A regional education authority equips secondary schools with a four-wheel drive robot chassis for programming lessons. It buys by tender: offers that meet the limits below are compared on price, so this is a cheap product. School technicians must be able to open and repair it with screwdrivers, using ordinary spares.

Classes fit their own controller, sensors and structures without drilling. The robot drives forward and back and turns on the spot on dry indoor floors. It reports how far each side has rolled. Pupils also push it by hand, so the wheels must be freed from the drive without tools. One switch cuts power to every load. The schools own 2 Ah rechargeable AA cells and 12 V adapters, and want to charge without taking the cells out.

It must accept:
- an Arduino Uno or Mega
- a pan-tilt head with four holes on 31.5 x 28 mm
- line sensors with two holes 20 mm apart
- two M18 barrel sensors looking forward and outward
- 5.5 x 2.1 mm barrel plugs, for the adapter and for the controller's supply

| Item | Target or limit |
|---|---|
| Volume | 5,000 a year |
| Size, without class equipment | 210 x 190 x 130 mm at most |
| Mass with cells | 750 g at most |
| Payload on top | 0.5 kg |
| Speed on the level | at least 0.25 m/s |
| Turning | on the spot with full payload, floor friction 0.8 |
| Ground clearance | at least 12 mm |
| Supply | 7.2 V nominal; class equipment takes 5 W on average, 1 A at most |
| Running time | 2 h |
| Charging | within a weekend, 48 h |
| Distance measurement | steps of 3 mm or finer, each side |
| Force to free a wheel | 20 N at most |

---

**Turning on the spot sets the torque**

Driving straight asks little of the motors. Turning asks more, because four fixed wheels must scrub sideways. I take 0.65 kg for the robot and 0.5 kg of payload, so each tyre carries 1.15 x 9.81 / 4 = 2.82 N and can resist with 0.8 x 2.82 = 2.26 N.

With axles 120 mm apart and tyre centres 135.5 mm apart, the driving part of that force is 2.26 x 60 / 90.5 = 1.5 N. Two tyres of 27.5 mm radius then need 2 x 1.5 x 0.0275 = 0.082 N m a side. Steered wheels would avoid the scrub, but they need linkages and cannot turn on the spot as simply. I accept the scrub.

**One motor a side**

Four motors, one at each wheel, would add two 28 g motors. The mass limit allows that, but they also need two more driver bridges to limit each one's current, and the torque isn't needed. One 170-size brushed motor a side gives 1.6 mN m continuously and 9,200 rpm at 7.2 V.

The ratio has a floor and a ceiling. With eight meshes at 0.95 each, efficiency is 0.66, so torque needs at least 0.082 / (0.0016 x 0.66) = 78:1. A speed of 0.25 m/s means 87 rpm at the wheel, so at most 106:1. Three steps of 38:10 and one of 20:12 give 91.5:1. That is 0.097 N m a side and 101 rpm.

**Joining two axles under a low case**

A toothed belt would use fewer parts, but its tension would load plain plastic bearings all the time and would need adjusting. I use a row of gears: two axle gears and seven idlers, all with 20 teeth of module 0.75, 15 mm apart. Seven is odd, so both wheels turn the same way. The drive enters at the middle idler, so four meshes lead to each axle instead of eight to the far one.

Gears of 40 teeth would need only three idlers. Their tips reach 15.75 mm below the axle, and with a 1.5 mm wall under them at most 27.5 - 15.75 - 1.5 = 10.25 mm of clearance remains. That misses the 12 mm.

**A jammed wheel must not strip the gears**

The driver chops each motor at 0.2 V / 0.47 ohm = 0.43 A, which is 2.84 mN m. The last pinion then pushes with about 30 N. Over 4.4 mm of face, with a form factor near 0.33, its roots bear 30 / (4.4 x 0.75 x 0.33) = 28 MPa, or 34 with the notch at the root, about half of acetal's yield. At the motor's full stall they would see about 58 MPa, or 72 with the notch, which is past acetal's yield. The limit still leaves 0.17 N m a side.

**Freeing the wheels by hand**

Each steel axle has a tang that lies between two cheeks of its gear. Pulling the wheel out by 2.6 mm takes the 2.2 mm tang out of the cheeks. Two moulded fingers on the gear click over a ridge on the axle and hold it in either place. I estimate 9 N to pull, and up to 16 N if the grease has gone.

The hub is held on the axle by four crush ribs with an estimated 90 N. So the wheel should click out first, and come right off only with a harder pull. At the limits of size the ribs' grip falls from 0.1 to 0.03 mm on the axle's round and 0.02 mm on its flats, so to perhaps 20 N, and ABS creeps. That force must be tested after storage; if it nears 16 N, the ribs must be made larger.

The axle runs in plain bosses of both case halves. The tyre overhangs, so the weight alone puts 2.8 x 33.9 / 15.4 = 6.2 N on the outer boss, or 0.3 MPa.

**Measuring distance, also when pushed**

A slotted disc sits on one axle a side, not on a gear, so it keeps counting when the wheel is freed. Twenty slots and a two-channel optical fork give 80 edges a turn: 173 / 80 = 2.2 mm. The disc slides with its axle. The fork's 6 mm gap leaves 1 mm beside the 1.4 mm disc at both ends of travel.

**Two decks instead of one**

A single deck at the limits, 210 x 190 mm, would hold everything, but cells, boards and class builds would share one surface. Two decks of 179 x 119 mm give slightly more area in a smaller plan. The lower carries cells and electronics, the upper is left to the class. The clear gap is 39 mm.

Both have 2.3 mm holes on a 10 mm grid for 2.9 mm tapping screws, which also suits line sensors. Ribs run between the rows of holes. The payload at mid-span gives 4.9 x 160 / 4 = 196 N mm. The two long rims alone, 1.8 x 6 mm each, would bear that at 9 MPa, against about 40 for ABS.

**Processes for 5,000 a year**

- **Decks, pillars, collars, case halves, hubs and discs:** injection moulded in ABS, with walls mostly of 1.5 to 2 mm and draft on most deep faces. The same drive module serves both sides, turned half round, so one pair of case moulds is enough.
- **Gears:** moulded in acetal, for low friction on steel. There are 70,000 idlers a year.
- **Axles:** cold-headed steel, 20,000 a year, with collar and tang formed in the second blow, the detent groove rolled and the wheel's flats milled.
- **Tyres:** natural rubber, pressed round a loose mandrel that leaves them hollow.
- **Bought:** motors, pins, screws, battery holder, forks and connectors.

**Power and leads**

Six NiMH cells give 7.2 V. The rail carries at most 2 x 0.43 + 1 + 0.02 = 1.9 A, and a 2.6 A resettable fuse guards it. The slide switch cuts the plus to every load. In its off position it joins the cells to a 90 mA charger fed from the barrel socket.

Motor and encoder leads rise through slots in the lower deck to the driver board. There, supply and inputs use a different connector series from motors and encoders, so sockets that look alike on this board also have the same pin-out. The power board's two sockets are of the same series as the driver's supply. In the motors' series they would accept a motor's plug. A motor there would run without its current limit and, once jammed, could overheat without tripping the fuse. The controller gets a barrel plug and two ribbons.

**Assembly and repair**

Pins are pressed into the inner case half, which lies open side up. Motor, gears and axles drop in, the outer half closes over them, and six screws hold it. Pillars and encoder boards are screwed to the lower deck first, then both modules under it, on moulded dowels. Holder, the other boards, collars and plugs follow, then the top deck and last the wheels.

For a worn gear, the technician lifts the top deck (four screws), unplugs the motor, pulls off that side's wheels, takes the module down and opens its case. Nothing is glued. A bare new motor would have to be soldered to its lead, so spare motors come with pinion, lead and plug fitted. Encoder boards are soldered to their leads too, and the holder's leads to the power board. Repair with screwdrivers alone is missed there until spare encoder boards come with leads and the holder gets a plug. But motors, gears, axles, wheels, boards and mouldings are then spares made for this robot, so the demand for ordinary spares is missed there. Will the schools accept these as spares from us?

**Check against the brief**

- **Volume:** met; every process suits 5,000 a year.
- **Size:** met. It is 181 mm long over the sensor collars, with a loose ribbon looping a few millimetres further. It is 165 mm wide, or 170 with all wheels pulled out, and 118 mm high.
- **Mass:** about 650 g by estimate; to be weighed.
- **Payload:** met for deck strength.
- **Speed:** 0.29 m/s at the motor's rated speed; under full payload to be tested.
- **Turning:** 0.097 against 0.082 N m by calculation, with the load evenly spread; the gears' efficiency is an estimate, so to be tested. On grippier floors it leans on the short-term 0.17 N m.
- **Ground clearance:** met, 15.1 mm under the case's screw ears.
- **Supply:** met, 7.2 V and 1 A for the class.
- **Running time:** 14.4 Wh / 7 W (5 W for the class, 2 W for the robot) = 2.06 h with new cells. The margin is thin and worn cells will miss it; to be tested. The buyer must also say how worn the cells may be, and the draw must then fall to suit.
- **Charging:** missed until the charger can tell alkaline cells from NiMH. The time is about 2,000 x 1.2 / 90 = 27 h; to be tested.
- **Distance steps:** met, 2.2 mm.
- **Freeing force:** 9 to 16 N by estimate; to be tested.
- **Mounts and plugs:** met for hole patterns (Uno and Mega posts, 31.5 x 28 mm, 20 mm on the grid), 18.5 mm bores and 5.5 x 2.1 mm plugs. Line sensors need long stand-offs, as the lower deck's underside is 59 mm above the floor; do the schools have them? The room behind the collars, between leads and driver board, is to be tested with the schools' M18 sensors.
- **Price:** not costed; moulds, bought parts and assembly must be priced before we offer.

Weak spots I accept:
- All four wheels must be pulled out before the robot rolls freely.
- The crush ribs depend on sockets held to ±0.04 mm.
- There is no brake beyond gear friction and shorted motors.
- Changing cells is awkward, with 22 mm between the holder and the top deck; the deck may have to come off.
One I don't accept: the charger would also feed part-used alkaline cells, which can leak or burst. The instructions forbid that, but not everyone reads them, so safe charging is missed. The charger must also measure the cells' internal resistance and stay off if any is alkaline; whether one measurement across all six finds a single one has to be tested.

To the buyer: the model that follows doesn't have this measurement yet, nor the holder's plug. We won't release it until the charger and that plug are put right, the spare motors and encoder boards are ready and the schools have accepted our spares.

design.py (build123d, millimetres) builds the pieces and their assembly, and ends with product, the parts list, where each made piece names the folder of its shop programs. Its other words: bodies: what moves as one, the first standing still; joins: how the copies of a body hold; joints: a tree, each at 0 in the pose drawn; holds_by: the pair that keeps a setting, or hand, or load; stops: copies that meet at the end of a range; couples: gears, screws, belts and cables; followers: pushed along until they touch; rolls: how it runs on the floor; cables: drawn only; order: each copy with the way it comes from, and how far; show: about six seconds of the product at work; along: threaded on before the wire is fixed; limbs: a latch, tab or flap that bends as part of its piece; carries: the load of its use; yearly: how many are made in a year; spec: the ratings, loads, sizes and flows of such a product; drives: what moves each axis; tools: tool points with their payload; tolerances: datums, sizes and fits that matter, by piece. Part 1 of 2:

FILE: design.py
"""Four-wheel-drive robot chassis, bare version: two decks, two geared drive modules, battery holder, power and driver boards."""

import math
from collections import namedtuple

from build123d import *

# The front is toward -x, the robot's left toward -y.
# Controller, sensors and pan-tilt head are the user's equipment: the chassis has their mounts.

DRAFT, FINE_DRAFT, SHUT_OFF = 1, 0.6, 3  # degrees: outside faces; long bosses and cores; where steel meets steel
SLOPE = math.tan(math.radians(FINE_DRAFT))
BIG_PILOT, BIG_CLEAR = 2.3, 3.1  # for 2.9 tapping screws
SMALL_PILOT, SMALL_CLEAR = 1.7, 2.4  # for 2.2 tapping screws

# Stance
TYRE_D, WHEELBASE = 55, 120
AXLE_Z, AXLE_X = TYRE_D / 2, WHEELBASE / 2
LOWER_Z, TOP_Z = 65, 110  # the decks' top faces


def quartered(x, y):
    return [(i * x, j * y) for i in (-1, 1) for j in (-1, 1)]


def step(start, length, angle):
    return (start[0] + length * math.cos(math.radians(angle)), start[1] + length * math.sin(math.radians(angle)))


# Decks
DECK_L, DECK_W, DECK_R, DECK_H, DECK_EDGE = 179, 119, 9.5, 6, 0.5
PLATE, RIM = 2, 1.8
GRID, COLUMNS, ROWS = 10, 17, 11
RIB, RIB_H, RIB_XS, RIB_YS = 1.2, 3.5, (-65, -15, 15, 65), [j * y for y in (5, 15.5, 34.5, 43.5) for j in (-1, 1)]
SLOT_Y, SLOT_W, SLOT_FRONT, SLOT_REAR, SLOT_FRONT_D, SLOT_REAR_D, SLOT_WALL = 25, 4.6, -28, 24.5, 11, 7, 1.2
PILLAR_X, PILLAR_Y = 80, 50
PILLARS = quartered(PILLAR_X, PILLAR_Y)
POCKET_L, POCKET_W, POCKET_DEPTH, POCKET_FLOOR, POCKET_WALL = 4.2, 6.2, 1.8, 3.6, 1.1
POCKETS = [(2 * GRID * i, j * PILLAR_Y) for i in range(-3, 4) for j in (-1, 1)]
OUTER_LUG_X, OUTER_LUG_Y, INNER_LUG_X, INNER_LUG_Y = 33.5, 55, 38.5, 22.5
OUTER_LUGS, INNER_LUGS = quartered(OUTER_LUG_X, OUTER_LUG_Y), quartered(INNER_LUG_X, INNER_LUG_Y)
SPARE_HOLES = [(-50, -36.5), (-50, 36.5)]
HEAD_HOLES = [(x, y) for x in (-85.5, -54) for y in (-14, 14)]  # foot of the optional pan-tilt head
LEAD_HOLES, LEAD_HOLE_D = [(-80, 0), (-20, 0)], 5
BOSS_D, LONG_BOSS_H, SOCKET_BOSS_D, SINK_D, SINK_DEPTH = 6, 8.6, 10, 6.2, 1.5
POST_D, TOP_POST_H, LOWER_POST_H = 4.5, 8, 7
# Six posts take an Arduino Uno or Mega: the holes of these boards, in inches from their corner, which lies at ARDUINO_AT.
# A Raspberry Pi goes on the user's offset stand-offs, in the grid.
INCH, ARDUINO_AT = 25.4, (75.6, -51.7)
ARDUINO_HOLES = [(0.55, 0.1), (0.6, 2), (2.6, 0.3), (2.6, 1.4), (3.55, 2), (3.8, 0.1)]
TOP_POSTS = [(-70, 56), (-20, 56), *[(x, y) for x in (-12.5, 32) for y in (-18, 18)],
             *[(ARDUINO_AT[0] - INCH * v, ARDUINO_AT[1] + INCH * u) for u, v in ARDUINO_HOLES]]
SPARE_POSTS = [(-74.5, 36.5), (-72, 18), (-52, 15), (-68.5, -14.5), (-41, -16), (-33.5, -18.5)]
DOWEL_D, DOWEL_IN, DOWEL_PLAY, DOWEL_TIP = 3, 2.5, 0.2, 0.6  # moulded dowels that locate gearboxes and battery holder

# Corner pillar
PILLAR_D, TENON_W, TENON_H, TENON_PLAY, TENON_LEAD = 6.2, 4.8, 2, 0.2, 0.4
PILLAR_FOOT_Z = LOWER_Z - POCKET_DEPTH
PILLAR_L = TOP_Z - POCKET_FLOOR - PILLAR_FOOT_Z

# Sensor collar, for an M18 barrel
COLLAR_W, COLLAR_H, COLLAR_T, COLLAR_BORE, COLLAR_R = 23, 32, 2, 18.5, 3
FOOT_W, FOOT_T, FOOT_L, FOOT_SLOT_END = 11, 2.5, 14, 11
RAIL_T, RAIL_H, RAIL_END_H = 1.6, 5.5, 2.8  # ribs along the foot's sides
COLLAR_SCREWS, COLLAR_REACH, COLLAR_SPLAY, WASHER_T = [(-80, -30), (-80, 30)], 7.5, 22, 0.5

# Gearbox, in its own frame: X along it, Y up from the axles, Z inboard from its outer face
BOX_Y, BOX_W, SEAM, WALL, BOX_EDGE = 50, 16.5, 8, 1.5, 1
FLOOR_R, CORNER_R = WALL / 2, 1  # inside the case: along its floor, and up its corners and screw bosses
NOSE_X, NOSE_TOP, BOX_BOTTOM, NOSE_R, TOWER_X, TOWER_R, NECK_R = 82, 12, -11, 3, 44.5, 1.5, 7
OUTER_LUG_Z, INNER_LUG_Z = BOX_Y - OUTER_LUG_Y, BOX_Y - INNER_LUG_Y
BOX_TOP = LOWER_Z - DECK_H - AXLE_Z + (SEAM - OUTER_LUG_Z) * SLOPE
LUG_W, LUG_T, LUG_PAST, GUSSET_T, GUSSET_H = 8.5, 4, 3.5, 1.4, 5
EARS = [(-22.5, -9.8), (22.5, -9.8)]
WALL_SCREWS, TOWER_SCREWS = [(-79.8, 10.5), (79.8, 10.5), *EARS], [(-39.5, 19), (39.5, 19)]
CASE_SCREWS = WALL_SCREWS + TOWER_SCREWS
CASE_BOSS_D, CASE_BOSS_END, EAR_PROUD = 5.2, 22, 1.2
PEGS, PEG_D, PEG_H, PEG_PLAY, PEG_POST_D, PEG_SOCKET_D = [(-75, -3), (75, -3)], 2, 2.5, 0.12, 3, 5
DOWEL_X = 25  # the deck's dowels enter the top at the seam
# The pins are pressed into the inner shell, in which the whole train is built; the outer shell is its lid
PIN_D, PIN_L, PIN_START, PIN_FLOOR, PIN_GRIP, PIN_CAP_END, PIN_PRESS, PIN_PLAY = 2, 16, 1.2, 1, 2.8, 18.4, 0.03, 0.05
PIN_BOSS_D, INNER_BOSS_D, SLIM_BOSS_D = 4.6, 4.2, 3.8
# The middle idler's pin locates the lid. Room for uneven shrinkage: slots at the pegs and the other idler pins, wider seats at the three fast pins
SEAT_SLOT, FAST_PIN_PLAY = 0.4, 0.15
AXLE_BOSS_D, AXLE_BOSS_PROUD, THRUST_BOSS_D, AXLE_PLAY, CUP_D, CUP_BORE, CUP_FLOOR, CUP_END = 8.5, 1.3, 10.2, 0.1, 11.5, 8.8, 17.6, 23.5

# Gear train, 91:1, greased. At the driver's current limit a held wheel puts 30 N on the last pinion; no root bears over 28 MPa, or 34 with its notch
FINE, COARSE, SHIFT, PRESSURE_ANGLE, THINNING = 0.5, 0.75, 0.3, 25, 0.06
PINION_ADDENDUM, WHEEL_ADDENDUM, FLANK_DEPTH = 0.95, 1.05, 0.9  # modules; below its flanks each gap ends in one full round
FINE_TEETH, WHEEL_TEETH, FINAL_TEETH, IDLER_TEETH = 10, 38, 12, 20
RATIO = (WHEEL_TEETH / FINE_TEETH) ** 3 * IDLER_TEETH / FINAL_TEETH
GEAR_BORE, END_PLAY, LEAD_IN = 2.05, 0.15, 0.3
IDLER_Z, IDLER_FACE, IDLER_WEB, IDLER_RIM_D, IDLER_HUB_D = 2.8, 4.4, 2, 10.4, 5
WHEEL_FACE, FINAL_WHEEL_FACE, PINION_FACE, MOTOR_PINION_FACE, PLANE_GAP = 1.3, 3.4, 4.2, 3.6, 0.45
PINION_NOSE, PINION_NOSE_D = 0.5, 3.8  # a plain thrust ring ends each reduction gear's pinion
FINAL_FACE, FINAL_RIM_D, FINAL_WEB = IDLER_FACE + PLANE_GAP, 14, 2
IDLER_PITCH = COARSE * IDLER_TEETH
IDLERS = [(IDLER_PITCH * i, 0) for i in range(-3, 4)]
AXLES = [(-AXLE_X, 0), (AXLE_X, 0)]
FINAL_WAY, SECOND_WAY, FIRST_WAY, MOTOR_WAY = 115, 45, -32, 23  # from each gear to the next faster one
FINE_CENTRES = FINE * (WHEEL_TEETH + FINE_TEETH) / 2
FINAL_AT = step((0, 0), COARSE * ((IDLER_TEETH + FINAL_TEETH) / 2 + SHIFT), FINAL_WAY)
SECOND_AT = step(FINAL_AT, FINE_CENTRES, SECOND_WAY)
FIRST_AT = step(SECOND_AT, FINE_CENTRES, FIRST_WAY)
MOTOR_AT = step(FIRST_AT, FINE_CENTRES, MOTOR_WAY)
SECOND_Z = IDLER_Z + FINAL_FACE + FINAL_WHEEL_FACE + PLANE_GAP - PINION_FACE
FIRST_Z = SECOND_Z + WHEEL_FACE + PLANE_GAP
# The pins' places, their bosses in the inner shell, and where their gears begin and end
PIN_SEATS = [(IDLERS, INNER_BOSS_D, IDLER_Z, IDLER_Z + IDLER_FACE),
             ([FINAL_AT], SLIM_BOSS_D, IDLER_Z, IDLER_Z + FINAL_FACE + FINAL_WHEEL_FACE),
             ([SECOND_AT], SLIM_BOSS_D, SECOND_Z, SECOND_Z + PINION_FACE + WHEEL_FACE),
             ([FIRST_AT], INNER_BOSS_D, FIRST_Z, FIRST_Z + PINION_FACE + WHEEL_FACE)]
PINS = [at for places, *_ in PIN_SEATS for at in places]
SLOTTED_PINS = [at for at in IDLERS if at[0]]

# Motor, 170 size
MOTOR_D, MOTOR_FLATS, MOTOR_L, MOTOR_SHAFT, MOTOR_SHAFT_OUT = 20, 15, 27, 2, 5.5
SHAFT_FLAT, SHAFT_FLAT_L, PINION_PRESS = 1.7, 3.8, 0.02  # the flat drives the pinion, so that a light press is enough
MOTOR_Z, MOTOR_END_PLAY, MOTOR_PINION_Z = 17.1, 0.3, 11.7
MOTOR_NOSE_D, MOTOR_NOSE_H, MOTOR_TAIL_D, MOTOR_TAIL_H, TAG_Y, TAG_H = 6, 1.6, 10, 2, 7, 4
MOTOR_ROOM, MOTOR_WALL, MOTOR_ROOT_R, MOTOR_WINDOW, MOTOR_RIB, MOTOR_PLAY = 0.4, 1.4, 0.6, (10.8, 18), 1, 0.03
VOLTS, CONTROLLER_AMPS = 7.2, 1
MOTOR_RATED, MOTOR_STALL, MOTOR_RPM, STALL_AMPS = 0.0016, 0.006, 9200, 0.9  # N m, at these volts
EFFICIENCY = 0.95 ** 8  # eight meshes lie between the motor and a wheel
SENSE_VOLTS, SENSE_OHMS = 0.2, 0.47  # the driver chops each motor's current at their quotient
LIMIT_AMPS = SENSE_VOLTS / SENSE_OHMS
MOTOR_POSTS, MOTOR_POST_D = [(MOTOR_AT[0] + 3.5 * i, MOTOR_AT[1] - 6.5 * i) for i in (-1, 1)], 2.8
KEEPER_Z = MOTOR_Z - MOTOR_SHAFT_OUT - MOTOR_END_PLAY - END_PLAY  # a third post stands before the pinion, and keeps it in mesh

# Axle and wheel disconnect, in the gearbox's Z
# The axle's tang lies between two cheeks of its gear. Pulled out by SLIDE, the tang leaves them and the wheel runs free.
# Two fingers of the gear click over a ridge of the axle, and keep it in or out: about 9 N to pull, 5 N to push.
AXLE_D, JOURNAL_D, AXLE_START, AXLE_END, AXLE_CHAMFER, AXLE_FLATS, FLATS_END = 5, 4, -12, 24, 0.5, 3.7, -1.8
SLIDE, THRUST_D, THRUST_T, TANG_L, TANG_PLAY, CHEEK_LEAD = 2.6, 7, 1.2, 2.2, 0.06, 0.2
THRUST_Z = IDLER_Z - END_PLAY + SLIDE
TANG_Z, CHAMBER_D = THRUST_Z + THRUST_T, THRUST_D + TANG_PLAY
TANG_W, RIDGE_D, GROOVE_Z, RIDGE_Z, RIDGE_END, RIDGE_CONE = 4.8, 4.7, 11, 13, 14.3, 0.2
AXLE_HUB_D, AXLE_HUB_END, FINGER_ROOM_D = 9, 14.45, 11.4
FINGER_ROOT, FINGER_END, FINGER_W, FINGER_T, FINGER_TIP_T, FINGER_X = 5.5, 13.2, 3, 1.15, 0.9, CHAMBER_D / 2 + 0.1
CATCH_Z, CATCH_LAND, CATCH_PLAY, PULL_RAMP, PUSH_RAMP = 12.25, 0.4, 0.05, 35, 60
# Hub and encoder disc push on and pull off by hand, with about 90 N: four crush ribs in each socket grip the axle.
SOCKET_PLAY, CRUSH, CRUSH_W, CRUSH_L, CRUSH_RAMP = 0.05, 0.1, 0.4, 2.5, 5
SOCKET_BAND, FLATS_BAND = 0.04, 0.02  # plus or minus: across a socket and its ribs, and on each of the axle's flats

# Wheel: Z outward from the end of the hub's neck
HUB_Z, HUB_L, NECK_D, DRUM_D, RECESS_D, FLANGE_D, FLANGE_T, HUB_INNER = -2, 28, 9, 22, 18.6, 27, 1.5, 3.5
SOCKET_DEPTH, SOCKET_MOUTH = HUB_Z - AXLE_START, 4.5
HUB_WEB, NOSE_ROOT_D, NOSE_TIP_D, NOSE_END, SPOKES, SPOKE_T, SPOKE_END = 1.8, 7.5, 4.4, 26.2, 6, 1.4, 22.5
WEB_R, SPOKE_R, FLANGE_R = HUB_WEB / 2, SPOKE_T / 2, FLANGE_T / 2  # fillets at the roots of web, spokes and flanges
LEDGE = 0.1  # round each pocket between the spokes, where its fillets end
TYRE_Z = (HUB_INNER + HUB_L) / 2
TYRE_W, CROWN_R, SHOULDER_R, TYRE_WALL, BEAD_W, BEAD_GRIP, FLANGE_GAP = 29.5, 30, 7.5, 2, 2.8, 0.5, 0.5
BEAD_SEAT, BEAD_OUT = DRUM_D / 2 - BEAD_GRIP, HUB_L - FLANGE_T - 0.05 - TYRE_Z
TREADS, TREAD_W, TREAD_H, TREAD_START, TREAD_EDGE = 40, 1.8, 1.3, 20.5, 0.7
CROWN_SEAM_W, CROWN_SEAM_H = 0.5, 0.2

# Wheel encoder
DISC_Y, DISC_D, DISC_T, DISC_HUB_D, DISC_STUB_D, DISC_STUB_L, DISC_CORE = 18.5, 21, 1.4, 8, 6.5, 8.5, 3
DISC_Z, DISC_HUB_START = BOX_Y - DISC_Y, CUP_FLOOR + SLIDE + 0.3
DISC_SLOTS, DISC_SLOT_IN, DISC_SLOT_OUT = 20, 6.6, 9.4
FORK_L, FORK_W, FORK_H, FORK_GAP, FORK_BASE = 13, 6, 10.5, 6, 3
FORK_Y = DISC_Y + SLIDE / 2  # the disc slides with its axle, and stays in the gap
FORK_PINS = [(-1.27, -5), (1.27, -5), (-1.9, 5), (0, 5), (1.9, 5)]
BOARD_T, LEAD_D, LEAD_L, LEAD_HOLE = 1.6, 0.5, 3, 0.8
ENCODER_L, ENCODER_W, ENCODER_Z = 28, 18, 45.2
ENCODER_HOLES, ENCODER_SCREW_HOLE = [(x, FORK_Y - 2 * GRID) for x in (-GRID, GRID)], 3.2
ENCODER_PADS = [(5.6 + 2.2 * i, 6.6) for i in range(4)]
ENCODER_POST_H = LOWER_Z - ENCODER_Z
ENCODER_POSTS = [(i * (AXLE_X + x), -i * (FORK_Y - y)) for i in (1, -1) for x, y in ENCODER_HOLES]

# Battery holder for six IEC R6 (AA) cells: a bought unit, with its contacts let into the end walls and no metal outside
CELL_D, CELL_L, CELL_PITCH, CELLS, CELL_LIFT, CELL_PLAY = 14.3, 50.3, 15.1, 6, 0.6, 0.2
HOLDER_X, HOLDER_H, HOLDER_SIDE, HOLDER_END, HOLDER_FLOOR, HOLDER_R = 47, 17, 1.2, 2.2, 1.5, 2
SIDE_DIP_L, SIDE_DIP = 38, 3  # the side walls are lower in the middle
LINK_T, LINK_H, LINK_R, DIMPLE_D, DIMPLE_H = 0.4, 8, 2, 3.6, 0.4
TERMINAL_W, TERMINAL_H, LEAD_NOTCH = 1.8, 6, 2
SPRING_D, SPRING_WIRE, SPRING_L = 4.8, 0.5, 4  # 7 long when free
ROOM_L, ROOM_W = DIMPLE_H + CELL_L + SPRING_L, (CELLS - 1) * CELL_PITCH + CELL_D + 2 * CELL_PLAY
CELL_Z = HOLDER_FLOOR + CELL_LIFT + CELL_D / 2
CELL_YS = [CELL_PITCH * (i - (CELLS - 1) / 2) for i in range(CELLS)]
CLIP_XS, CLIP_T, CLIP_OVER = (-9, 7), 4, 3.1  # clips that reach past the cells' axes, and overhang each cell by 0.4 a side
WEB_L, WEB_T = 6.5, 0.6  # webs between the cells, which tie the end walls to the floor
HOLDER_SCREWS, HOLDER_DOWELS = [(30, 0), (60, 0)], [(45, -CELL_PITCH), (45, CELL_PITCH)]

# Power board
BOARD_Z = LOWER_Z + LOWER_POST_H
POWER_AT, POWER_L, POWER_W, POWER_HOLES = (46, -53.5), 57, 14, [(-25, -2.5), (25, -2.5)]
SWITCH_AT, SWITCH_L, SWITCH_W, SWITCH_H, SWITCH_TRAVEL, KNOB_L, KNOB_W, KNOB_H = (-3.5, -1), 16.5, 7, 8.3, 4, 4.6, 3.6, 7.5
SWITCH_PINS = [(-4.7, 0), (0, 0), (4.7, 0)]
LAMP_AT, LAMP_PINS = (8.8, -2.5), [(-1.27, 0), (1.27, 0)]
JACK_AT, JACK_W, JACK_L, JACK_H, JACK_AXIS, JACK_PINS = (17, -1.4), 9, 14.4, 11, 6.5, [(0, 6.5), (0, 0.5), (4.7, 3.5)]  # CUI PJ-102AH
TAG_D, TAG_HOLE = 1.1, 1.6  # the heavy pins of switch and socket
POWER_RESTS, REST_D = [(34.5, -48), (66.5, -48)], 3  # they bear the board's inner edge against a plug's push
BATTERY_PADS = [(-25.5, 4), (-22.5, 4)]  # the holder's lead is soldered in
# JST PH and XH sockets, and for each its place, turn, series and ways
Series = namedtuple("Series", "name pitch width height end offset wall floor mated pin hole")
PH = Series("PH", pitch=2, width=4.5, height=6, end=1.95, offset=-0.55, wall=0.5, floor=1.5, mated=8, pin=LEAD_D, hole=LEAD_HOLE)
XH = Series("XH", pitch=2.5, width=5.75, height=7, end=2.45, offset=-0.53, wall=0.8, floor=2, mated=9.8, pin=0.64, hole=1)
PLUG_GRIP = 0.04
POWER_SOCKETS = {"driver": (-16.5, -2.2, 0, XH, 2), "controller": (-16.5, 4, 0, XH, 2)}  # a motor's plug must not fit here

# Driver board
DRIVER_AT, DRIVER_SIZE, DRIVER_HOLES, DRIVER_SCREW_HOLE = (-15, 25), 43, quartered(18.5, 18.5), 2.7
# Supply and inputs are XH, so that neither mates with a motor's or an encoder's plug: sockets that are alike have the same pin-out.
DRIVER_SOCKETS = {"supply": (-17, -10, 90, XH, 2), "inputs": (-17.5, 6, 90, XH, 4), "left motor": (-6, -17, 0, PH, 2), "left encoder": (6, -17, 180, PH, 4),
                  "right motor": (17, -7, 270, PH, 2), "right encoder": (17, 6, 270, PH, 4), "signals": (5, 17.5, 180, PH, 5)}
POWER_POSTS = [(POWER_AT[0] + x, POWER_AT[1] + y) for x, y in POWER_HOLES]
DRIVER_POSTS = [(DRIVER_AT[0] + x, DRIVER_AT[1] + y) for x, y in DRIVER_HOLES]

# Loose ends of the leads for the user's controller
JUMPER_W, JUMPER_L, JUMPER_PIN, JUMPER_POST = 2.5, 14, 6, 0.64
JUMPERS = [(3, -58.5, 1.4, -88), (-3, -52.6, 0.5, -6), (-5, -55.6, 0.5, -6), (1.5, -49.6, 0.5, -4)]  # x, y, height in widths, heading
SIGNAL_JUMPERS = [(42, 47.8 + 2.54 * i, 0.5, 180) for i in range(5)]
PLUG_AT, PLUG_HEAD_D, PLUG_HEAD_H, PLUG_BARREL_D, PLUG_BARREL_L, PLUG_TAIL_D, PLUG_TAIL_L = (12.6, -45.5), 8.5, 7, 5.5, 9, 5, 13


def at_height(z):
    return Plane.XY.offset(z)


def rounds(points, d, z):
    """Circles of one size at a height."""
    return [Pos(x, y, z) * Face(Wire.make_circle(d / 2)) for x, y in points]


def bosses(points, d, z0, z1, draft=FINE_DRAFT, mode=Mode.ADD):
    """Round bosses, or cored holes, that narrow from d at z0 toward z1."""
    extrude(rounds(points, d, z0), amount=z1 - z0, taper=draft, mode=mode)


def holes(points, d, z0, z1):
    bosses(points, d, z0, z1, 0, Mode.SUBTRACT)


def cored(points, d, z0, z1):
    """Deep holes with draft, open at z0, that narrow to d at z1."""
    bosses(points, d + 2 * abs(z1 - z0) * SLOPE, z0, z1, mode=Mode.SUBTRACT)


def lead_ins(points, d, z, way):
    """Chamfers at the mouths of holes that run from z along way."""
    bosses(points, d + 2 * LEAD_IN, z, z + way * 2 * LEAD_IN, 45, Mode.SUBTRACT)


def pocket_lead_ins(points, length, width, z, way):
    """Chamfers at the mouths of the pillars' pockets."""
    with BuildSketch(at_height(z), mode=Mode.PRIVATE) as mouths:
        with Locations(*points):
            Rectangle(length + 2 * TENON_LEAD, width + 2 * TENON_LEAD)
    extrude(mouths.sketch, amount=way * 2 * TENON_LEAD, taper=45, mode=Mode.SUBTRACT)


def dowels(points, z0, z1):
    """Locating pins from z0 to their chamfered tips at z1."""
    shoulder = z1 - math.copysign(DOWEL_TIP, z1 - z0)
    bosses(points, DOWEL_D + 2 * abs(shoulder - z0) * SLOPE, z0, shoulder)
    bosses(points, DOWEL_D, shoulder, z1, 45)


def axle_section(d, flats, z):
    """A round, with two flats if they are closer than its diameter."""
    with BuildSketch(at_height(z), mode=Mode.PRIVATE) as section:
        Circle(d / 2)
        if flats < d:
            Rectangle(2 * d, flats, mode=Mode.INTERSECT)
    return section.sketch


def crush_ribs(d, flats, floor):
    """Four narrow ribs that grip an axle's end; they run down from the socket's floor, and end in a ramp."""
    ramp = floor - CRUSH_L
    crest = axle_section(d - CRUSH, flats - CRUSH, ramp)
    with BuildPart(mode=Mode.PRIVATE) as ribs:
        block(d + 1, CRUSH_W, ramp - 1, floor)
        block(CRUSH_W, flats + 1, ramp - 1, floor)
        extrude(crest, amount=CRUSH_L, mode=Mode.SUBTRACT)
        extrude(crest, amount=-1, taper=-CRUSH_RAMP, mode=Mode.SUBTRACT)
    return ribs.part


# ---------------------------------------------------------------- decks

def keyhole(y, z, grow=0):
    with BuildSketch(at_height(z), mode=Mode.PRIVATE) as slot:
        with Locations(((SLOT_FRONT + SLOT_REAR) / 2, y)):
            Rectangle(SLOT_REAR - SLOT_FRONT, SLOT_W + 2 * grow)
        with Locations((SLOT_FRONT, y)):
            Circle(SLOT_FRONT_D / 2 + grow)
        with Locations((SLOT_REAR, y)):
            Circle(SLOT_REAR_D / 2 + grow)
    return slot.sketch


def grid_holes(taken):
    """The grid, less the places of pockets, pillars, posts and the slots' round ends."""
    crowded = [(at, POST_D / 2 + BIG_PILOT / 2 + 0.4) for at in [*taken, *POCKETS, *PILLARS]] + [((SLOT_FRONT, j * SLOT_Y), SLOT_FRONT_D / 2 + 2) for j in (-1, 1)]
    spots = [(GRID * (i - COLUMNS // 2), GRID * (j - ROWS // 2)) for i in range(COLUMNS) for j in range(ROWS)]
    return [spot for spot in spots if all(math.dist(spot, at) > r for at, r in crowded)]


def deck_blank(*pocket_sets):
    """What both decks share: plate, rim, ribs, walled cable slots, and sets of pockets, each with its places and length."""
    with BuildPart() as deck:
        with BuildSketch(at_height(-DECK_H)):
            RectangleRounded(DECK_L, DECK_W, DECK_R)
        extrude(amount=DECK_H, taper=DRAFT)
        fillet(deck.edges().group_by(Axis.Z)[-1], DECK_EDGE)
        with BuildSketch(at_height(-DECK_H)):
            RectangleRounded(DECK_L - 2 * RIM, DECK_W - 2 * RIM, DECK_R - RIM)
        extrude(amount=DECK_H - PLATE, taper=DRAFT, mode=Mode.SUBTRACT)
        for places, size in (([(x, 0) for x in RIB_XS], (RIB, DECK_W - RIM)), ([(0, y) for y in RIB_YS], (DECK_L - RIM, RIB))):
            with BuildSketch(at_height(-PLATE)):
                with Locations(*places):
                    Rectangle(*size)
            extrude(amount=-RIB_H, taper=DRAFT)
        for y in (-SLOT_Y, SLOT_Y):
            extrude(keyhole(y, -PLATE, SLOT_WALL), amount=PLATE - DECK_H, taper=DRAFT)
            extrude(keyhole(y, -DECK_H), amount=DECK_H, taper=DRAFT, mode=Mode.SUBTRACT)
        for pockets, length in pocket_sets:
            with BuildSketch(at_height(-PLATE)):
                with Locations(*pockets):
                    RectangleRounded(length + 2 * POCKET_WALL, POCKET_W + 2 * POCKET_WALL, POCKET_WALL)
            extrude(amount=PLATE - POCKET_FLOOR, taper=DRAFT)
            with BuildSketch():
                with Locations(*pockets):
                    Rectangle(length, POCKET_W)
            extrude(amount=-POCKET_DEPTH, mode=Mode.SUBTRACT)
            holes(pockets, BIG_CLEAR, 0, -DECK_H)
    return deck.part


def make_top_deck():
    blank = deck_blank((POCKETS, POCKET_L))
    with BuildPart() as deck:
        add(blank)
        bosses(PILLARS, SOCKET_BOSS_D, -PLATE, -POCKET_FLOOR - POCKET_DEPTH, DRAFT)
        with BuildSketch(at_height(-POCKET_FLOOR)):  # recesses for the pillars' flatted ends
            with Locations(*PILLARS):
                Rectangle(TENON_W + TENON_PLAY, POCKET_W)
        extrude(amount=-POCKET_DEPTH, mode=Mode.SUBTRACT)
        pocket_lead_ins(PILLARS, TENON_W + TENON_PLAY, POCKET_W, -POCKET_FLOOR - POCKET_DEPTH, 1)
        holes(PILLARS, SINK_D, 0, -SINK_DEPTH)
        holes(PILLARS, BIG_CLEAR, 0, -DECK_H)
        bosses(TOP_POSTS, POST_D, 0, TOP_POST_H)
        holes(TOP_POSTS, SMALL_PILOT, TOP_POST_H, 0)
        holes(grid_holes(TOP_POSTS + LEAD_HOLES) + OUTER_LUGS + INNER_LUGS + SPARE_HOLES, BIG_PILOT, 0, -PLATE)
        holes(HEAD_HOLES, SMALL_PILOT, 0, -PLATE)
        holes(LEAD_HOLES, LEAD_HOLE_D, 0, -PLATE)
    return deck.part


def make_lower_deck():
    blank = deck_blank((POCKETS, POCKET_L), (PILLARS, TENON_W + TENON_PLAY))
    posts = POWER_POSTS + DRIVER_POSTS + SPARE_POSTS
    with BuildPart() as deck:
        add(blank)
        pocket_lead_ins(PILLARS, TENON_W + TENON_PLAY, POCKET_W, 0, -1)
        dowels(quartered(DOWEL_X, BOX_Y - SEAM), -PLATE, AXLE_Z + BOX_TOP - DOWEL_IN - LOWER_Z)
        dowels(HOLDER_DOWELS, 0, DOWEL_IN)
        bosses(OUTER_LUGS, BOSS_D, -PLATE, -DECK_H)
        bosses(COLLAR_SCREWS + HOLDER_SCREWS, BOSS_D, -PLATE, -LONG_BOSS_H)
        bosses(INNER_LUGS, BOSS_D, -PLATE, AXLE_Z + lug_top(INNER_LUG_Z) - LOWER_Z)
        bosses(ENCODER_POSTS, BOSS_D, -PLATE, -ENCODER_POST_H)
        bosses(posts, POST_D, 0, LOWER_POST_H)
        bosses(POWER_RESTS, REST_D, 0, LOWER_POST_H)
        holes(posts, SMALL_PILOT, LOWER_POST_H, 0)
        holes(grid_holes(posts + ENCODER_POSTS + INNER_LUGS) + OUTER_LUGS + INNER_LUGS + SPARE_HOLES, BIG_PILOT, 0, -2 * DECK_H)
        cored(COLLAR_SCREWS + HOLDER_SCREWS, BIG_PILOT, -LONG_BOSS_H, -PLATE)
        for mouth in (0, -ENCODER_POST_H):
            cored(ENCODER_POSTS, BIG_PILOT - 0.1, mouth, -ENCODER_POST_H / 2)
    return deck.part


def make_pillar():
    """Parted at its middle, with a flatted, chamfered tenon and a screw pilot at each end."""
    half = PILLAR_L / 2
    with BuildPart() as pillar:
        bosses([(0, 0)], PILLAR_D, 0, half)
        with BuildSketch(at_height(half)):
            Circle(PILLAR_D / 2)
            Rectangle(TENON_W, PILLAR_D, mode=Mode.SUBTRACT)
        extrude(amount=-TENON_H, mode=Mode.SUBTRACT)
        chamfer(pillar.edges().group_by(Axis.Z)[-1], TENON_LEAD)
        bosses([(0, 0)], BIG_PILOT + 0.15, half, 0, mode=Mode.SUBTRACT)
        mirror(about=Plane.XY)
    return pillar.part


def collar_slot():
    """The foot's slot, which widens toward the plate and runs out through it as a notch."""
    with BuildPart(mode=Mode.PRIVATE) as slot:
        with BuildSketch(at_height(FOOT_SLOT_END)):
            Rectangle(BIG_CLEAR, FOOT_T, align=(Align.CENTER, Align.MIN))
        extrude(amount=-FOOT_SLOT_END, taper=-SHUT_OFF)  # the notch is a millimetre larger for it
    return slot.part


def make_collar():
    """Its face lies on z = 0."""
    centre, slot = COLLAR_H - COLLAR_W / 2, collar_slot()
    with BuildPart() as collar:
        with BuildSketch() as plate:
            Rectangle(COLLAR_W, centre, align=(Align.CENTER, Align.MIN))
            fillet(plate.vertices().group_by(Axis.Y)[0], COLLAR_R)
            with Locations((0, centre)):
                Circle(COLLAR_W / 2)
                Circle(COLLAR_BORE / 2, mode=Mode.SUBTRACT)
        extrude(amount=COLLAR_T)
        with BuildSketch(at_height(COLLAR_T)):
            Rectangle(FOOT_W, FOOT_T, align=(Align.CENTER, Align.MIN))
        extrude(amount=FOOT_L - COLLAR_T, taper=FINE_DRAFT)
        with BuildSketch(at_height(COLLAR_T)):
            with GridLocations(FOOT_W - RAIL_T, 0, 2, 1):
                Rectangle(RAIL_T, RAIL_H, align=(Align.CENTER, Align.MIN))
        extrude(amount=FOOT_L - COLLAR_T, taper=FINE_DRAFT)
        with BuildSketch(Plane.YZ):
            Polygon((RAIL_H, COLLAR_T), (RAIL_H, FOOT_L), (RAIL_END_H, FOOT_L), align=None)
        extrude(amount=FOOT_W, both=True, mode=Mode.SUBTRACT)
        add(slot, mode=Mode.SUBTRACT)
    return collar.part


# ---------------------------------------------------------------- gearbox

def lug_top(z):
    """Height of the case's drafted top at z."""
    return BOX_TOP - abs(z - SEAM) * SLOPE


def lug_seat(z):
    """Height of a lug's drafted underside at z."""
    return BOX_TOP - LUG_T + abs(z - SEAM) * SLOPE


def case_outline(inset=0):
    """The case at its seam: a low nose at each end and a tall middle."""
    x, tower, low, nose, top = NOSE_X - inset, TOWER_X - inset, BOX_BOTTOM + inset, NOSE_TOP - inset, BOX_TOP - inset
    with BuildSketch(at_height(SEAM), mode=Mode.PRIVATE) as outline:
        Polygon((-x, low), (x, low), (x, nose), (tower, nose), (tower, top), (-tower, top), (-tower, nose), (-x, nose), align=None)
        fillet([v for v in outline.vertices() if abs(v.X) > x - 0.1], NOSE_R - inset)
        fillet([v for v in outline.vertices() if abs(abs(v.X) - tower) < 0.1 and v.Y < top - 1], NECK_R + inset)
        fillet([v for v in outline.vertices() if v.Y > top - 0.1], max(TOWER_R - inset, CORNER_R))
    return outline.sketch


def dowel_seats(length):
    """A round hole and a slot for the deck's dowels, at the seam, from inside the top wall upward."""
    with BuildSketch(Plane.XZ.offset(2 * WALL - BOX_TOP), mode=Mode.PRIVATE) as seats:
        with Locations((-DOWEL_X, SEAM)):
            Circle((DOWEL_D + DOWEL_PLAY) / 2)
        with Locations((DOWEL_X, SEAM)):
            SlotCenterToCenter(SEAT_SLOT, DOWEL_D + DOWEL_PLAY)
    return extrude(seats.sketch, amount=-length, mode=Mode.PRIVATE)


def shell_blank(face, lug_x, lug_z):
    """Half of the case, from the seam to its face, with its screw bosses, two slotted lugs and half of each dowel seat."""
    way = math.copysign(1, face - SEAM)
    floor, lug_end = face - way * WALL, lug_z + way * LUG_PAST
    with BuildPart() as room:
        extrude(case_outline(WALL), amount=floor - SEAM, taper=FINE_DRAFT)
        bosses(WALL_SCREWS, CASE_BOSS_D + 0.2, floor, SEAM, mode=Mode.SUBTRACT)
        fillet([e for e in room.edges(Select.NEW) if e.bounding_box().size.Z > WALL], CORNER_R)
        fillet(room.edges().group_by(Axis.Z)[-1 if way > 0 else 0], FLOOR_R)
        bosses(TOWER_SCREWS, CASE_BOSS_D + 0.2, floor, SEAM, mode=Mode.SUBTRACT)
    with BuildPart() as shell:
        extrude(case_outline(), amount=face - SEAM, taper=FINE_DRAFT)
        fillet(shell.edges().group_by(Axis.Z)[-1 if way > 0 else 0], BOX_EDGE)
        with BuildSketch(at_height(SEAM)):
            with Locations((-lug_x, BOX_TOP - LUG_T / 2), (lug_x, BOX_TOP - LUG_T / 2)):
                Rectangle(LUG_W, LUG_T)
        extrude(amount=lug_end - SEAM, taper=FINE_DRAFT)
        with BuildSketch(Plane.XZ.offset(-BOX_TOP)):
            with Locations((-lug_x, lug_end), (lug_x, lug_end)):
                SlotCenterToCenter(2 * LUG_PAST, BIG_CLEAR, rotation=90)
        extrude(amount=LUG_T, mode=Mode.SUBTRACT)
        bosses(CASE_SCREWS, CASE_BOSS_D, SEAM, CASE_BOSS_END if way > 0 else face)
        add(room.part, mode=Mode.SUBTRACT)
        add(dowel_seats(3 * WALL), mode=Mode.SUBTRACT)
    return shell.part


def make_outer_shell():
    blank = shell_blank(0, OUTER_LUG_X, OUTER_LUG_Z)
    with BuildPart() as shell:
        add(blank)
        bosses(EARS, CASE_BOSS_D - 0.4, 0, -EAR_PROUD)
        cored(CASE_SCREWS, SMALL_PILOT - 0.1, SEAM, -EAR_PROUD)
        bosses(PEGS, PEG_POST_D, WALL, SEAM)
        bosses(PEGS, PEG_D, SEAM, SEAM + PEG_H - LEAD_IN, 0)
        bosses(PEGS, PEG_D, SEAM + PEG_H - LEAD_IN, SEAM + PEG_H, 45)
        for places, _, start, _ in PIN_SEATS:
            mouth, seat_d = start - END_PLAY, PIN_D + (PIN_PLAY if places == IDLERS else FAST_PIN_PLAY)
            bosses(places, PIN_BOSS_D, WALL, mouth)
            for at in places:
                with BuildSketch(at_height(mouth), mode=Mode.PRIVATE) as seat:
                    with Locations(at):
                        if at in SLOTTED_PINS:
                            SlotCenterToCenter(SEAT_SLOT, seat_d)
                        else:
                            Circle(seat_d / 2)
                extrude(seat.sketch, amount=PIN_FLOOR - mouth, mode=Mode.SUBTRACT)
            lead_ins(places, seat_d + 0.1, mouth, -1)
        bosses(MOTOR_POSTS, MOTOR_POST_D, WALL, MOTOR_Z - MOTOR_END_PLAY)
        bosses([MOTOR_AT], SLIM_BOSS_D, WALL, KEEPER_Z)
        bosses([MOTOR_AT], MOTOR_SHAFT, KEEPER_Z, WALL, mode=Mode.SUBTRACT)
        bosses(AXLES, THRUST_BOSS_D, WALL, IDLER_Z - END_PLAY)
        bosses(AXLES, AXLE_BOSS_D, 0, -AXLE_BOSS_PROUD)
        holes(AXLES, AXLE_D + AXLE_PLAY, IDLER_Z, -AXLE_BOSS_PROUD)
        lead_ins(AXLES, AXLE_D + AXLE_PLAY, IDLER_Z - END_PLAY, -1)
    return shell.part


def motor_outline(z, grow=0, at=(0, 0)):
    with BuildSketch(at_height(z), mode=Mode.PRIVATE) as outline:
        with Locations(at):
            Circle(MOTOR_D / 2 + grow)
            Rectangle(MOTOR_FLATS + 2 * grow, 2 * MOTOR_D, mode=Mode.INTERSECT)
    return outline.sketch


def make_inner_shell():
    blank = shell_blank(BOX_W, INNER_LUG_X, INNER_LUG_Z)
    floor, motor_end, seat_end = BOX_W - WALL, MOTOR_Z + MOTOR_L, PIN_START + PIN_L
    with BuildPart() as ribs:
        for size in ((MOTOR_FLATS + 2, MOTOR_RIB), (MOTOR_RIB, MOTOR_D + 2)):
            with BuildSketch(at_height(motor_end)):
                with Locations(MOTOR_AT):
                    Rectangle(*size)
            extrude(amount=BOX_W - motor_end, taper=FINE_DRAFT)
        block(MOTOR_FLATS + 2 * MOTOR_PLAY, MOTOR_D + 2 * MOTOR_PLAY, BOX_W, motor_end, MOTOR_AT, Mode.SUBTRACT)
        with BuildSketch(at_height(BOX_W)):  # lead-in
            with Locations(MOTOR_AT):
                Rectangle(MOTOR_FLATS + 2 * LEAD_IN, MOTOR_D + 2 * LEAD_IN)
        extrude(amount=1, taper=25, mode=Mode.SUBTRACT)
    with BuildPart() as shell:
        add(blank)
        for i in (-1, 1):  # gussets under the lugs
            with BuildSketch(Plane.YZ.offset(i * (INNER_LUG_X + LUG_W / 2 - 0.3))):
                Polygon((BOX_TOP - 1.5, BOX_W), (BOX_TOP - 1.5, INNER_LUG_Z - LUG_PAST), (BOX_TOP - LUG_T - GUSSET_H, BOX_W), align=None)
            extrude(amount=GUSSET_T, dir=(-i, 0, 0))
        # Motor pocket, open toward the gears, with four ribs that centre the can
        extrude(motor_outline(BOX_W, MOTOR_ROOM + MOTOR_WALL, MOTOR_AT), amount=motor_end + MOTOR_WALL - BOX_W, taper=FINE_DRAFT)
        fillet([e for e in shell.edges(Select.LAST) if abs(e.center().Z - BOX_W) < 0.01], MOTOR_ROOT_R)
        bosses(PINS, PIN_BOSS_D, BOX_W, PIN_CAP_END)
        extrude(motor_outline(floor, MOTOR_ROOM, MOTOR_AT), amount=motor_end - floor, taper=FINE_DRAFT, mode=Mode.SUBTRACT)
        add(ribs.part)
        with BuildSketch(at_height(motor_end)):
            with Locations(MOTOR_AT):
                SlotOverall(MOTOR_WINDOW[1], MOTOR_WINDOW[0], rotation=90)
        extrude(amount=MOTOR_WALL, mode=Mode.SUBTRACT)
        for places, boss_d, _, end in PIN_SEATS:
            bosses(places, boss_d, floor, end + END_PLAY)
            lead_ins(places, PIN_D, end + END_PLAY, 1)
        cored(PINS, PIN_D - PIN_PRESS, IDLER_Z, seat_end - PIN_GRIP)
        holes(PINS, PIN_D - PIN_PRESS, seat_end - PIN_GRIP, seat_end)
        bosses(AXLES, AXLE_HUB_D, floor, AXLE_HUB_END + END_PLAY)
        bosses(AXLES, CUP_D, BOX_W, CUP_END)
        bosses(AXLES, CUP_BORE, CUP_END, CUP_FLOOR, mode=Mode.SUBTRACT)
        holes(AXLES, JOURNAL_D + AXLE_PLAY, SEAM, CUP_END)
        lead_ins(AXLES, JOURNAL_D + AXLE_PLAY, AXLE_HUB_END + END_PLAY, 1)
        cored(CASE_SCREWS, SMALL_CLEAR, SEAM, CASE_BOSS_END)
        bosses(PEGS, PEG_SOCKET_D, floor, SEAM)
        with BuildSketch(at_height(SEAM)):
            with Locations(*PEGS):
                SlotCenterToCenter(SEAT_SLOT, PEG_D + PEG_PLAY)
        extrude(amount=floor - SEAM, taper=FINE_DRAFT, mode=Mode.SUBTRACT)
    return shell.part


def gear_outline(module, teeth, z, shift=0, addendum=1):
    """Involute teeth, the first on +X, thinned for backlash, with fully rounded roots."""
    pitch, angle = module * teeth / 2, math.radians(PRESSURE_ANGLE)
    base, tip, foot = pitch * math.cos(angle), pitch + module * (addendum + shift), pitch - module * (FLANK_DEPTH - shift)
    half = module * (math.pi / 2 + 2 * shift * math.tan(angle) - THINNING) / (2 * pitch) + math.tan(angle) - angle
    start = max(base, foot)

    def point(r, tooth, side):
        roll = math.acos(min(base / r, 1))
        turn = 2 * math.pi * tooth / teeth + side * (half - math.tan(roll) + roll)
        return Vector(r * math.cos(turn), r * math.sin(turn), z)

    edges = []
    for k in range(teeth):
        rise, fall = ([point(r, k, side) for r in (start, (2 * start + tip) / 3, tip)] for side in (-1, 1))
        edges += [Edge.make_three_point_arc(*rise), Edge.make_line(rise[-1], fall[-1]), Edge.make_three_point_arc(*fall[::-1])]
        if foot < base:
            edges.append(Edge.make_line(fall[0], point(foot, k, 1)))
        edges.append(Edge.make_tangent_arc(point(foot, k, 1), edges[-1] % 1, point(foot, k + 1, -1)))
        if foot < base:
            edges.append(Edge.make_line(point(foot, k + 1, -1), point(start, k + 1, -1)))
    return Face(Wire(edges))


def make_idler():
    recess = (IDLER_FACE - IDLER_WEB) / 2
    with BuildPart() as gear:
        extrude(gear_outline(COARSE, IDLER_TEETH, 0), amount=IDLER_FACE)
        for z in (0, IDLER_FACE - recess):
            with BuildSketch(at_height(z)):
                Circle(IDLER_RIM_D / 2)
                Circle(IDLER_HUB_D / 2, mode=Mode.SUBTRACT)
            extrude(amount=recess, mode=Mode.SUBTRACT)
        holes([(0, 0)], GEAR_BORE, 0, IDLER_FACE)
    return gear.part


def compound_gear(module, teeth, face, wheel_face, nose=0):
    with BuildPart() as gear:
        extrude(gear_outline(module, teeth, nose, SHIFT, PINION_ADDENDUM), amount=face - nose)
        if nose:
            bosses([(0, 0)], PINION_NOSE_D, nose, 0, 0)
        extrude(gear_outline(FINE, WHEEL_TEETH, face, -SHIFT, WHEEL_ADDENDUM), amount=wheel_face)
        holes([(0, 0)], GEAR_BORE, 0, face + wheel_face)
    return gear.part


def make_reduction_gear():
    return compound_gear(FINE, FINE_TEETH, PINION_FACE, WHEEL_FACE, PINION_NOSE)


def make_final_gear():
    blank = compound_gear(COARSE, FINAL_TEETH, FINAL_FACE, FINAL_WHEEL_FACE)
    with BuildPart() as gear:
        add(blank)
        with BuildSketch(at_height(FINAL_FACE + FINAL_WEB)):
            Circle(FINAL_RIM_D / 2)
            Circle(IDLER_HUB_D / 2, mode=Mode.SUBTRACT)
        extrude(amount=FINAL_WHEEL_FACE - FINAL_WEB, mode=Mode.SUBTRACT)
    return gear.part


def shaft_section(z, less=0):
    """The motor shaft's end: round, with one flat toward +Y."""
    with BuildSketch(at_height(z), mode=Mode.PRIVATE) as section:
        Circle((MOTOR_SHAFT - less) / 2)
        with Locations((0, SHAFT_FLAT - (MOTOR_SHAFT + less) / 2)):
            Rectangle(MOTOR_SHAFT, MOTOR_SHAFT, align=(Align.CENTER, Align.MIN), mode=Mode.SUBTRACT)
    return section.sketch


def make_motor_pinion():
    with BuildPart() as gear:
        extrude(gear_outline(FINE, FINE_TEETH, 0, SHIFT, PINION_ADDENDUM), amount=MOTOR_PINION_FACE)
        extrude(shaft_section(0, PINION_PRESS), amount=MOTOR_PINION_FACE, mode=Mode.SUBTRACT)
        lead_ins([(0, 0)], MOTOR_SHAFT - 0.1, 0, 1)
        lead_ins([(0, 0)], MOTOR_SHAFT - 0.1, MOTOR_PINION_FACE, -1)
    return gear.part


def finger_band(z0, z1):
    """The room in which the two fingers lie; it narrows toward their tips."""
    half = [FINGER_W / 2 - (z - FINGER_ROOT) * math.tan(math.radians(SHUT_OFF)) for z in (z0, z1)]
    with BuildSketch(Plane.YZ, mode=Mode.PRIVATE) as band:
        Polygon((-half[0], z0), (half[0], z0), (half[1], z1), (-half[1], z1), align=None)
    return extrude(band.sketch, amount=FINGER_ROOM_D, both=True, mode=Mode.PRIVATE)


def catch_core():
    """The room under the fingers' catches, which runs out through the gear's face."""
    with BuildPart(mode=Mode.PRIVATE) as room:
        add(finger_band(IDLER_Z, CATCH_Z))
        block(2 * FINGER_X, 2 * FINGER_W, IDLER_Z, CATCH_Z, mode=Mode.INTERSECT)
    return room.part


def make_axle_gear():
    """In the gearbox's Z: a round chamber for the axle's collar, two cheeks that drive its tang, and two detent fingers between them."""
    chamber, crest, gap = CHAMBER_D / 2, JOURNAL_D / 2 + CATCH_PLAY, TANG_W + TANG_PLAY
    low, high, tang_end = CATCH_Z - CATCH_LAND / 2, CATCH_Z + CATCH_LAND / 2, TANG_Z + TANG_L
    window = catch_core()
    with BuildPart() as fingers:
        with BuildSketch(Plane.XZ):
            Polygon((FINGER_X, FINGER_ROOT), (FINGER_X + FINGER_T, FINGER_ROOT), (chamber + FINGER_TIP_T, FINGER_END),
                    (crest + (FINGER_END - high) * math.tan(math.radians(PULL_RAMP)), FINGER_END), (crest, high), (crest, low),
                    (chamber, low - (chamber - crest) / math.tan(math.radians(PUSH_RAMP))), align=None)
            mirror(about=Plane.YZ)
        extrude(amount=FINGER_W, both=True)
        add(finger_band(FINGER_ROOT, FINGER_END), mode=Mode.INTERSECT)
    with BuildPart() as slot:
        with BuildSketch(Plane.YZ):
            with BuildLine():
                Polyline((0, FINGER_ROOT), (gap / 2, FINGER_ROOT), (gap / 2, tang_end), (gap / 2 + (AXLE_HUB_END - tang_end) * SLOPE, AXLE_HUB_END), (0, AXLE_HUB_END))
                mirror(about=Plane.YZ)
            make_face()
        extrude(amount=FINGER_ROOM_D, both=True)
        bosses([(0, 0)], FINGER_ROOM_D, AXLE_HUB_END, FINGER_ROOT, mode=Mode.INTERSECT)
    with BuildPart() as gear:
        extrude(gear_outline(COARSE, IDLER_TEETH, IDLER_Z), amount=IDLER_FACE)
        bosses([(0, 0)], AXLE_HUB_D, IDLER_Z + IDLER_FACE, AXLE_HUB_END)
        holes([(0, 0)], CHAMBER_D, IDLER_Z, TANG_Z)
        lead_ins([(0, 0)], CHAMBER_D, IDLER_Z, 1)
        add(window, mode=Mode.SUBTRACT)
        add(slot.part, mode=Mode.SUBTRACT)
        chamfer([e for e in gear.edges().filter_by(Axis.X) if abs(e.center().Z - TANG_Z) < 0.01], CHEEK_LEAD)
        add(fingers.part)
    return gear.part

def axle_profile(groove_d=JOURNAL_D):
    """Radius and height, from the wheel's end to the inboard end."""
    wheel, collar, ridge, journal, tang_end = AXLE_D / 2, THRUST_D / 2, RIDGE_D / 2, JOURNAL_D / 2, TANG_Z + TANG_L
    groove = [(ridge, GROOVE_Z), (groove_d / 2, GROOVE_Z), (groove_d / 2, RIDGE_Z), (ridge, RIDGE_Z)] if groove_d < RIDGE_D else []
    return [(0, AXLE_START), (wheel - AXLE_CHAMFER, AXLE_START), (wheel, AXLE_START + AXLE_CHAMFER), (wheel, THRUST_Z), (collar, THRUST_Z),
            (collar, tang_end - LEAD_IN), (collar - LEAD_IN, tang_end), (ridge, tang_end), *groove, (ridge, RIDGE_END), (journal, RIDGE_END + RIDGE_CONE),
            (journal, AXLE_END - AXLE_CHAMFER), (journal - AXLE_CHAMFER, AXLE_END), (0, AXLE_END)]


def make_axle():
    """Two journals, a round thrust collar with the tang behind it, the detent's groove and ridge, and two flats for the wheel."""
    with BuildPart() as axle:
        with BuildSketch(Plane.XZ):
            Polygon(*axle_profile(), align=None)
        revolve(axis=Axis.Z)
        for across, start, end in ((AXLE_FLATS, AXLE_START, FLATS_END), (TANG_W, TANG_Z, TANG_Z + TANG_L)):
            with BuildSketch(at_height(start)):
                Circle(THRUST_D)
                Rectangle(2 * THRUST_D, across, mode=Mode.SUBTRACT)
            extrude(amount=end - start, mode=Mode.SUBTRACT)
    return axle.part


def make_encoder_disc():
    hub_start, socket_end, half_slot = DISC_HUB_START - DISC_Z, AXLE_END - DISC_Z, 90 / DISC_SLOTS
    with BuildPart() as disc:
        with BuildSketch(at_height(-DISC_T / 2)):
            Circle(DISC_D / 2)
            with PolarLocations(0, DISC_SLOTS):
                Polygon(*[step((0, 0), r, a) for r, a in ((DISC_SLOT_IN, -half_slot), (DISC_SLOT_OUT, -half_slot), (DISC_SLOT_OUT, half_slot), (DISC_SLOT_IN, half_slot))], align=None, mode=Mode.SUBTRACT)
        extrude(amount=DISC_T)
        bosses([(0, 0)], DISC_HUB_D, 0, hub_start)
        bosses([(0, 0)], DISC_STUB_D, 0, DISC_STUB_L)
        holes([(0, 0)], JOURNAL_D + SOCKET_PLAY, hub_start, socket_end)
        add(crush_ribs(JOURNAL_D, JOURNAL_D, socket_end))
        lead_ins([(0, 0)], JOURNAL_D + SOCKET_PLAY, hub_start, 1)
        bosses([(0, 0)], DISC_CORE, socket_end, DISC_STUB_L - 1.5, mode=Mode.SUBTRACT)
    return disc.part


# ---------------------------------------------------------------- wheel

def make_hub():
    web_top, lean = SOCKET_DEPTH + HUB_WEB, math.tan(math.radians(DRAFT))
    drum = RECESS_D / 2 - (HUB_L - SPOKE_END) * lean
    nose = NOSE_TIP_D / 2 + (NOSE_ROOT_D - NOSE_TIP_D) / 2 * (NOSE_END - SPOKE_END) / (NOSE_END - web_top)
    with BuildPart() as hub:
        with BuildSketch(Plane.XZ) as section:
            Polygon((RECESS_D / 2, HUB_INNER), (FLANGE_D / 2, HUB_INNER), (FLANGE_D / 2, HUB_INNER + FLANGE_T), (DRUM_D / 2, HUB_INNER + FLANGE_T + 0.05),
                    (DRUM_D / 2, HUB_L - FLANGE_T - 0.05), (FLANGE_D / 2, HUB_L - FLANGE_T), (FLANGE_D / 2, HUB_L), (RECESS_D / 2, HUB_L),
                    (drum, SPOKE_END), (drum - LEDGE, SPOKE_END), (drum - LEDGE - (SPOKE_END - web_top) * lean, web_top),
                    (NOSE_ROOT_D / 2, web_top), (nose + LEDGE, SPOKE_END), (nose, SPOKE_END), (NOSE_TIP_D / 2, NOSE_END), (0, NOSE_END),
                    (0, NOSE_END - 1.6), (NOSE_TIP_D / 2 - 1.4, NOSE_END - 1.6), (AXLE_FLATS / 2 - 0.3, SOCKET_DEPTH), (0, SOCKET_DEPTH), (0, 0),
                    (NECK_D / 2, 0), (NECK_D / 2 + 0.15, SOCKET_DEPTH), (RECESS_D / 2 - 0.15, SOCKET_DEPTH), align=None)
            fillet([v for v in section.vertices() if v.X > AXLE_D / 2 and abs(v.Y - SOCKET_DEPTH - HUB_WEB / 2) < HUB_WEB], WEB_R)
            fillet([v for v in section.vertices() if abs(v.X - DRUM_D / 2) < 0.01], FLANGE_R)
        revolve(axis=Axis.Z)
        with BuildSketch(at_height(web_top)):
            with PolarLocations((RECESS_D + NOSE_TIP_D) / 4 + 0.25, SPOKES):
                Rectangle((RECESS_D - NOSE_TIP_D) / 2 + 0.5, SPOKE_T)
        extrude(amount=SPOKE_END - web_top, taper=FINE_DRAFT)
        flanks = [f for f in hub.faces().filter_by(GeomType.PLANE) if abs(f.normal_at().Z) < 0.5]
        fillet([e for f in flanks for e in f.edges().sort_by(Axis.Z)[:-1]], SPOKE_R)
        # Socket for the axle's flats, and its tapered mouth
        for play, depth, draft in ((SOCKET_PLAY, SOCKET_DEPTH, 0), (SOCKET_PLAY + 2 * SOCKET_MOUTH * SLOPE, SOCKET_MOUTH, FINE_DRAFT)):
            extrude(axle_section(AXLE_D + play, AXLE_FLATS + play, 0), amount=depth, taper=draft, mode=Mode.SUBTRACT)
        add(crush_ribs(AXLE_D, AXLE_FLATS, SOCKET_DEPTH))
        lead_ins([(0, 0)], AXLE_D, 0, 1)
    return hub.part


def carcass(grow=0, out=0):
    """Points of the tyre's skin in its section: crown, shoulder arc and sidewall, grown or moved outward."""
    crown_at = (TYRE_D / 2 - TREAD_H - CROWN_R + out, 0)
    lean = math.degrees(math.asin((TYRE_W / 2 - SHOULDER_R) / (CROWN_R - SHOULDER_R)))
    shoulder_at = step(crown_at, CROWN_R - SHOULDER_R, lean)
    return step(crown_at, CROWN_R + grow, 0), *[step(shoulder_at, SHOULDER_R + grow, a) for a in (lean, (lean + 90) / 2, 90)]


def flipped(point):
    return (point[0], -point[1])


def crown_lines(grow=0, out=0):
    """The arcs from sidewall to sidewall."""
    top, shoulder, middle, side = carcass(grow, out)
    ThreePointArc(flipped(shoulder), top, shoulder)
    ThreePointArc(shoulder, middle, side)
    ThreePointArc(flipped(shoulder), flipped(middle), flipped(side))
    return side


def tyre_hollow():
    """The room inside the tyre and between its beads"""
    with BuildPart(mode=Mode.PRIVATE) as hollow:
        with BuildSketch(Plane.XZ):
            with BuildLine():
                side = crown_lines(-TYRE_WALL)
                inner = side[0] - FLANGE_D / 2 - FLANGE_GAP - TYRE_WALL
                for way in (1, -1):
                    RadiusArc((side[0], way * side[1]), (side[0] - inner, way * (side[1] - inner)), -way * inner)
                    Polyline((side[0] - inner, way * (side[1] - inner)), (side[0] - inner, way * (BEAD_OUT - 1)),
                             (FLANGE_D / 2 + FLANGE_GAP, way * (BEAD_OUT - BEAD_W)), (0, way * (BEAD_OUT - BEAD_W)), (0, 0))
            make_face()
        revolve(axis=Axis.Z)
    return hollow.part


def make_tyre():
    """A hollow tyre with two beads, crosswise ribs and a seam round its crown."""
    hollow = tyre_hollow()
    with BuildPart() as rib:
        with BuildSketch(Plane.XZ.offset(-TREAD_W / 2)):
            with BuildLine():
                side = crown_lines(out=TREAD_H)
                Line(side, flipped(side))
            make_face()
        extrude(amount=TREAD_W)
        fillet(rib.edges().filter_by(GeomType.CIRCLE), TREAD_EDGE)
        split(bisect_by=Plane.YZ.offset(TREAD_START))
    with BuildPart() as tyre:
        with BuildSketch(Plane.XZ):
            with BuildLine():
                side = crown_lines()
                curl = side[0] - FLANGE_D / 2 - FLANGE_GAP
                for way in (1, -1):
                    RadiusArc((side[0], way * side[1]), (side[0] - curl, way * (side[1] - curl)), -way * curl)
                    Polyline((side[0] - curl, way * (side[1] - curl)), (side[0] - curl, way * BEAD_OUT), (BEAD_SEAT, way * BEAD_OUT), (BEAD_SEAT, 0))
            make_face()
            with Locations((TYRE_D / 2 - TREAD_H, 0)):
                Rectangle(2 * CROWN_SEAM_H, CROWN_SEAM_W)
        revolve(axis=Axis.Z)
        with PolarLocations(0, TREADS):
            add(rib.part)
        add(hollow, mode=Mode.SUBTRACT)
    return tyre.part


# ---------------------------------------------------------------- battery holder

def on_wall(end, y):
    """On the inside of the tray's front (-1) or rear (1) wall, at the cells' height, Z into the tray and Y up."""
    return Plane((end * ROOM_L / 2, y, CELL_Z), x_dir=(0, -end, 0), z_dir=(-end, 0, 0)).location


LINK_SEATS = [on_wall((-1) ** i, y + CELL_PITCH / 2) for i, y in enumerate(CELL_YS[:-1])]
TERMINAL_SEATS = [on_wall(-1, CELL_YS[0]), on_wall(-1, CELL_YS[-1])]  # plus, minus
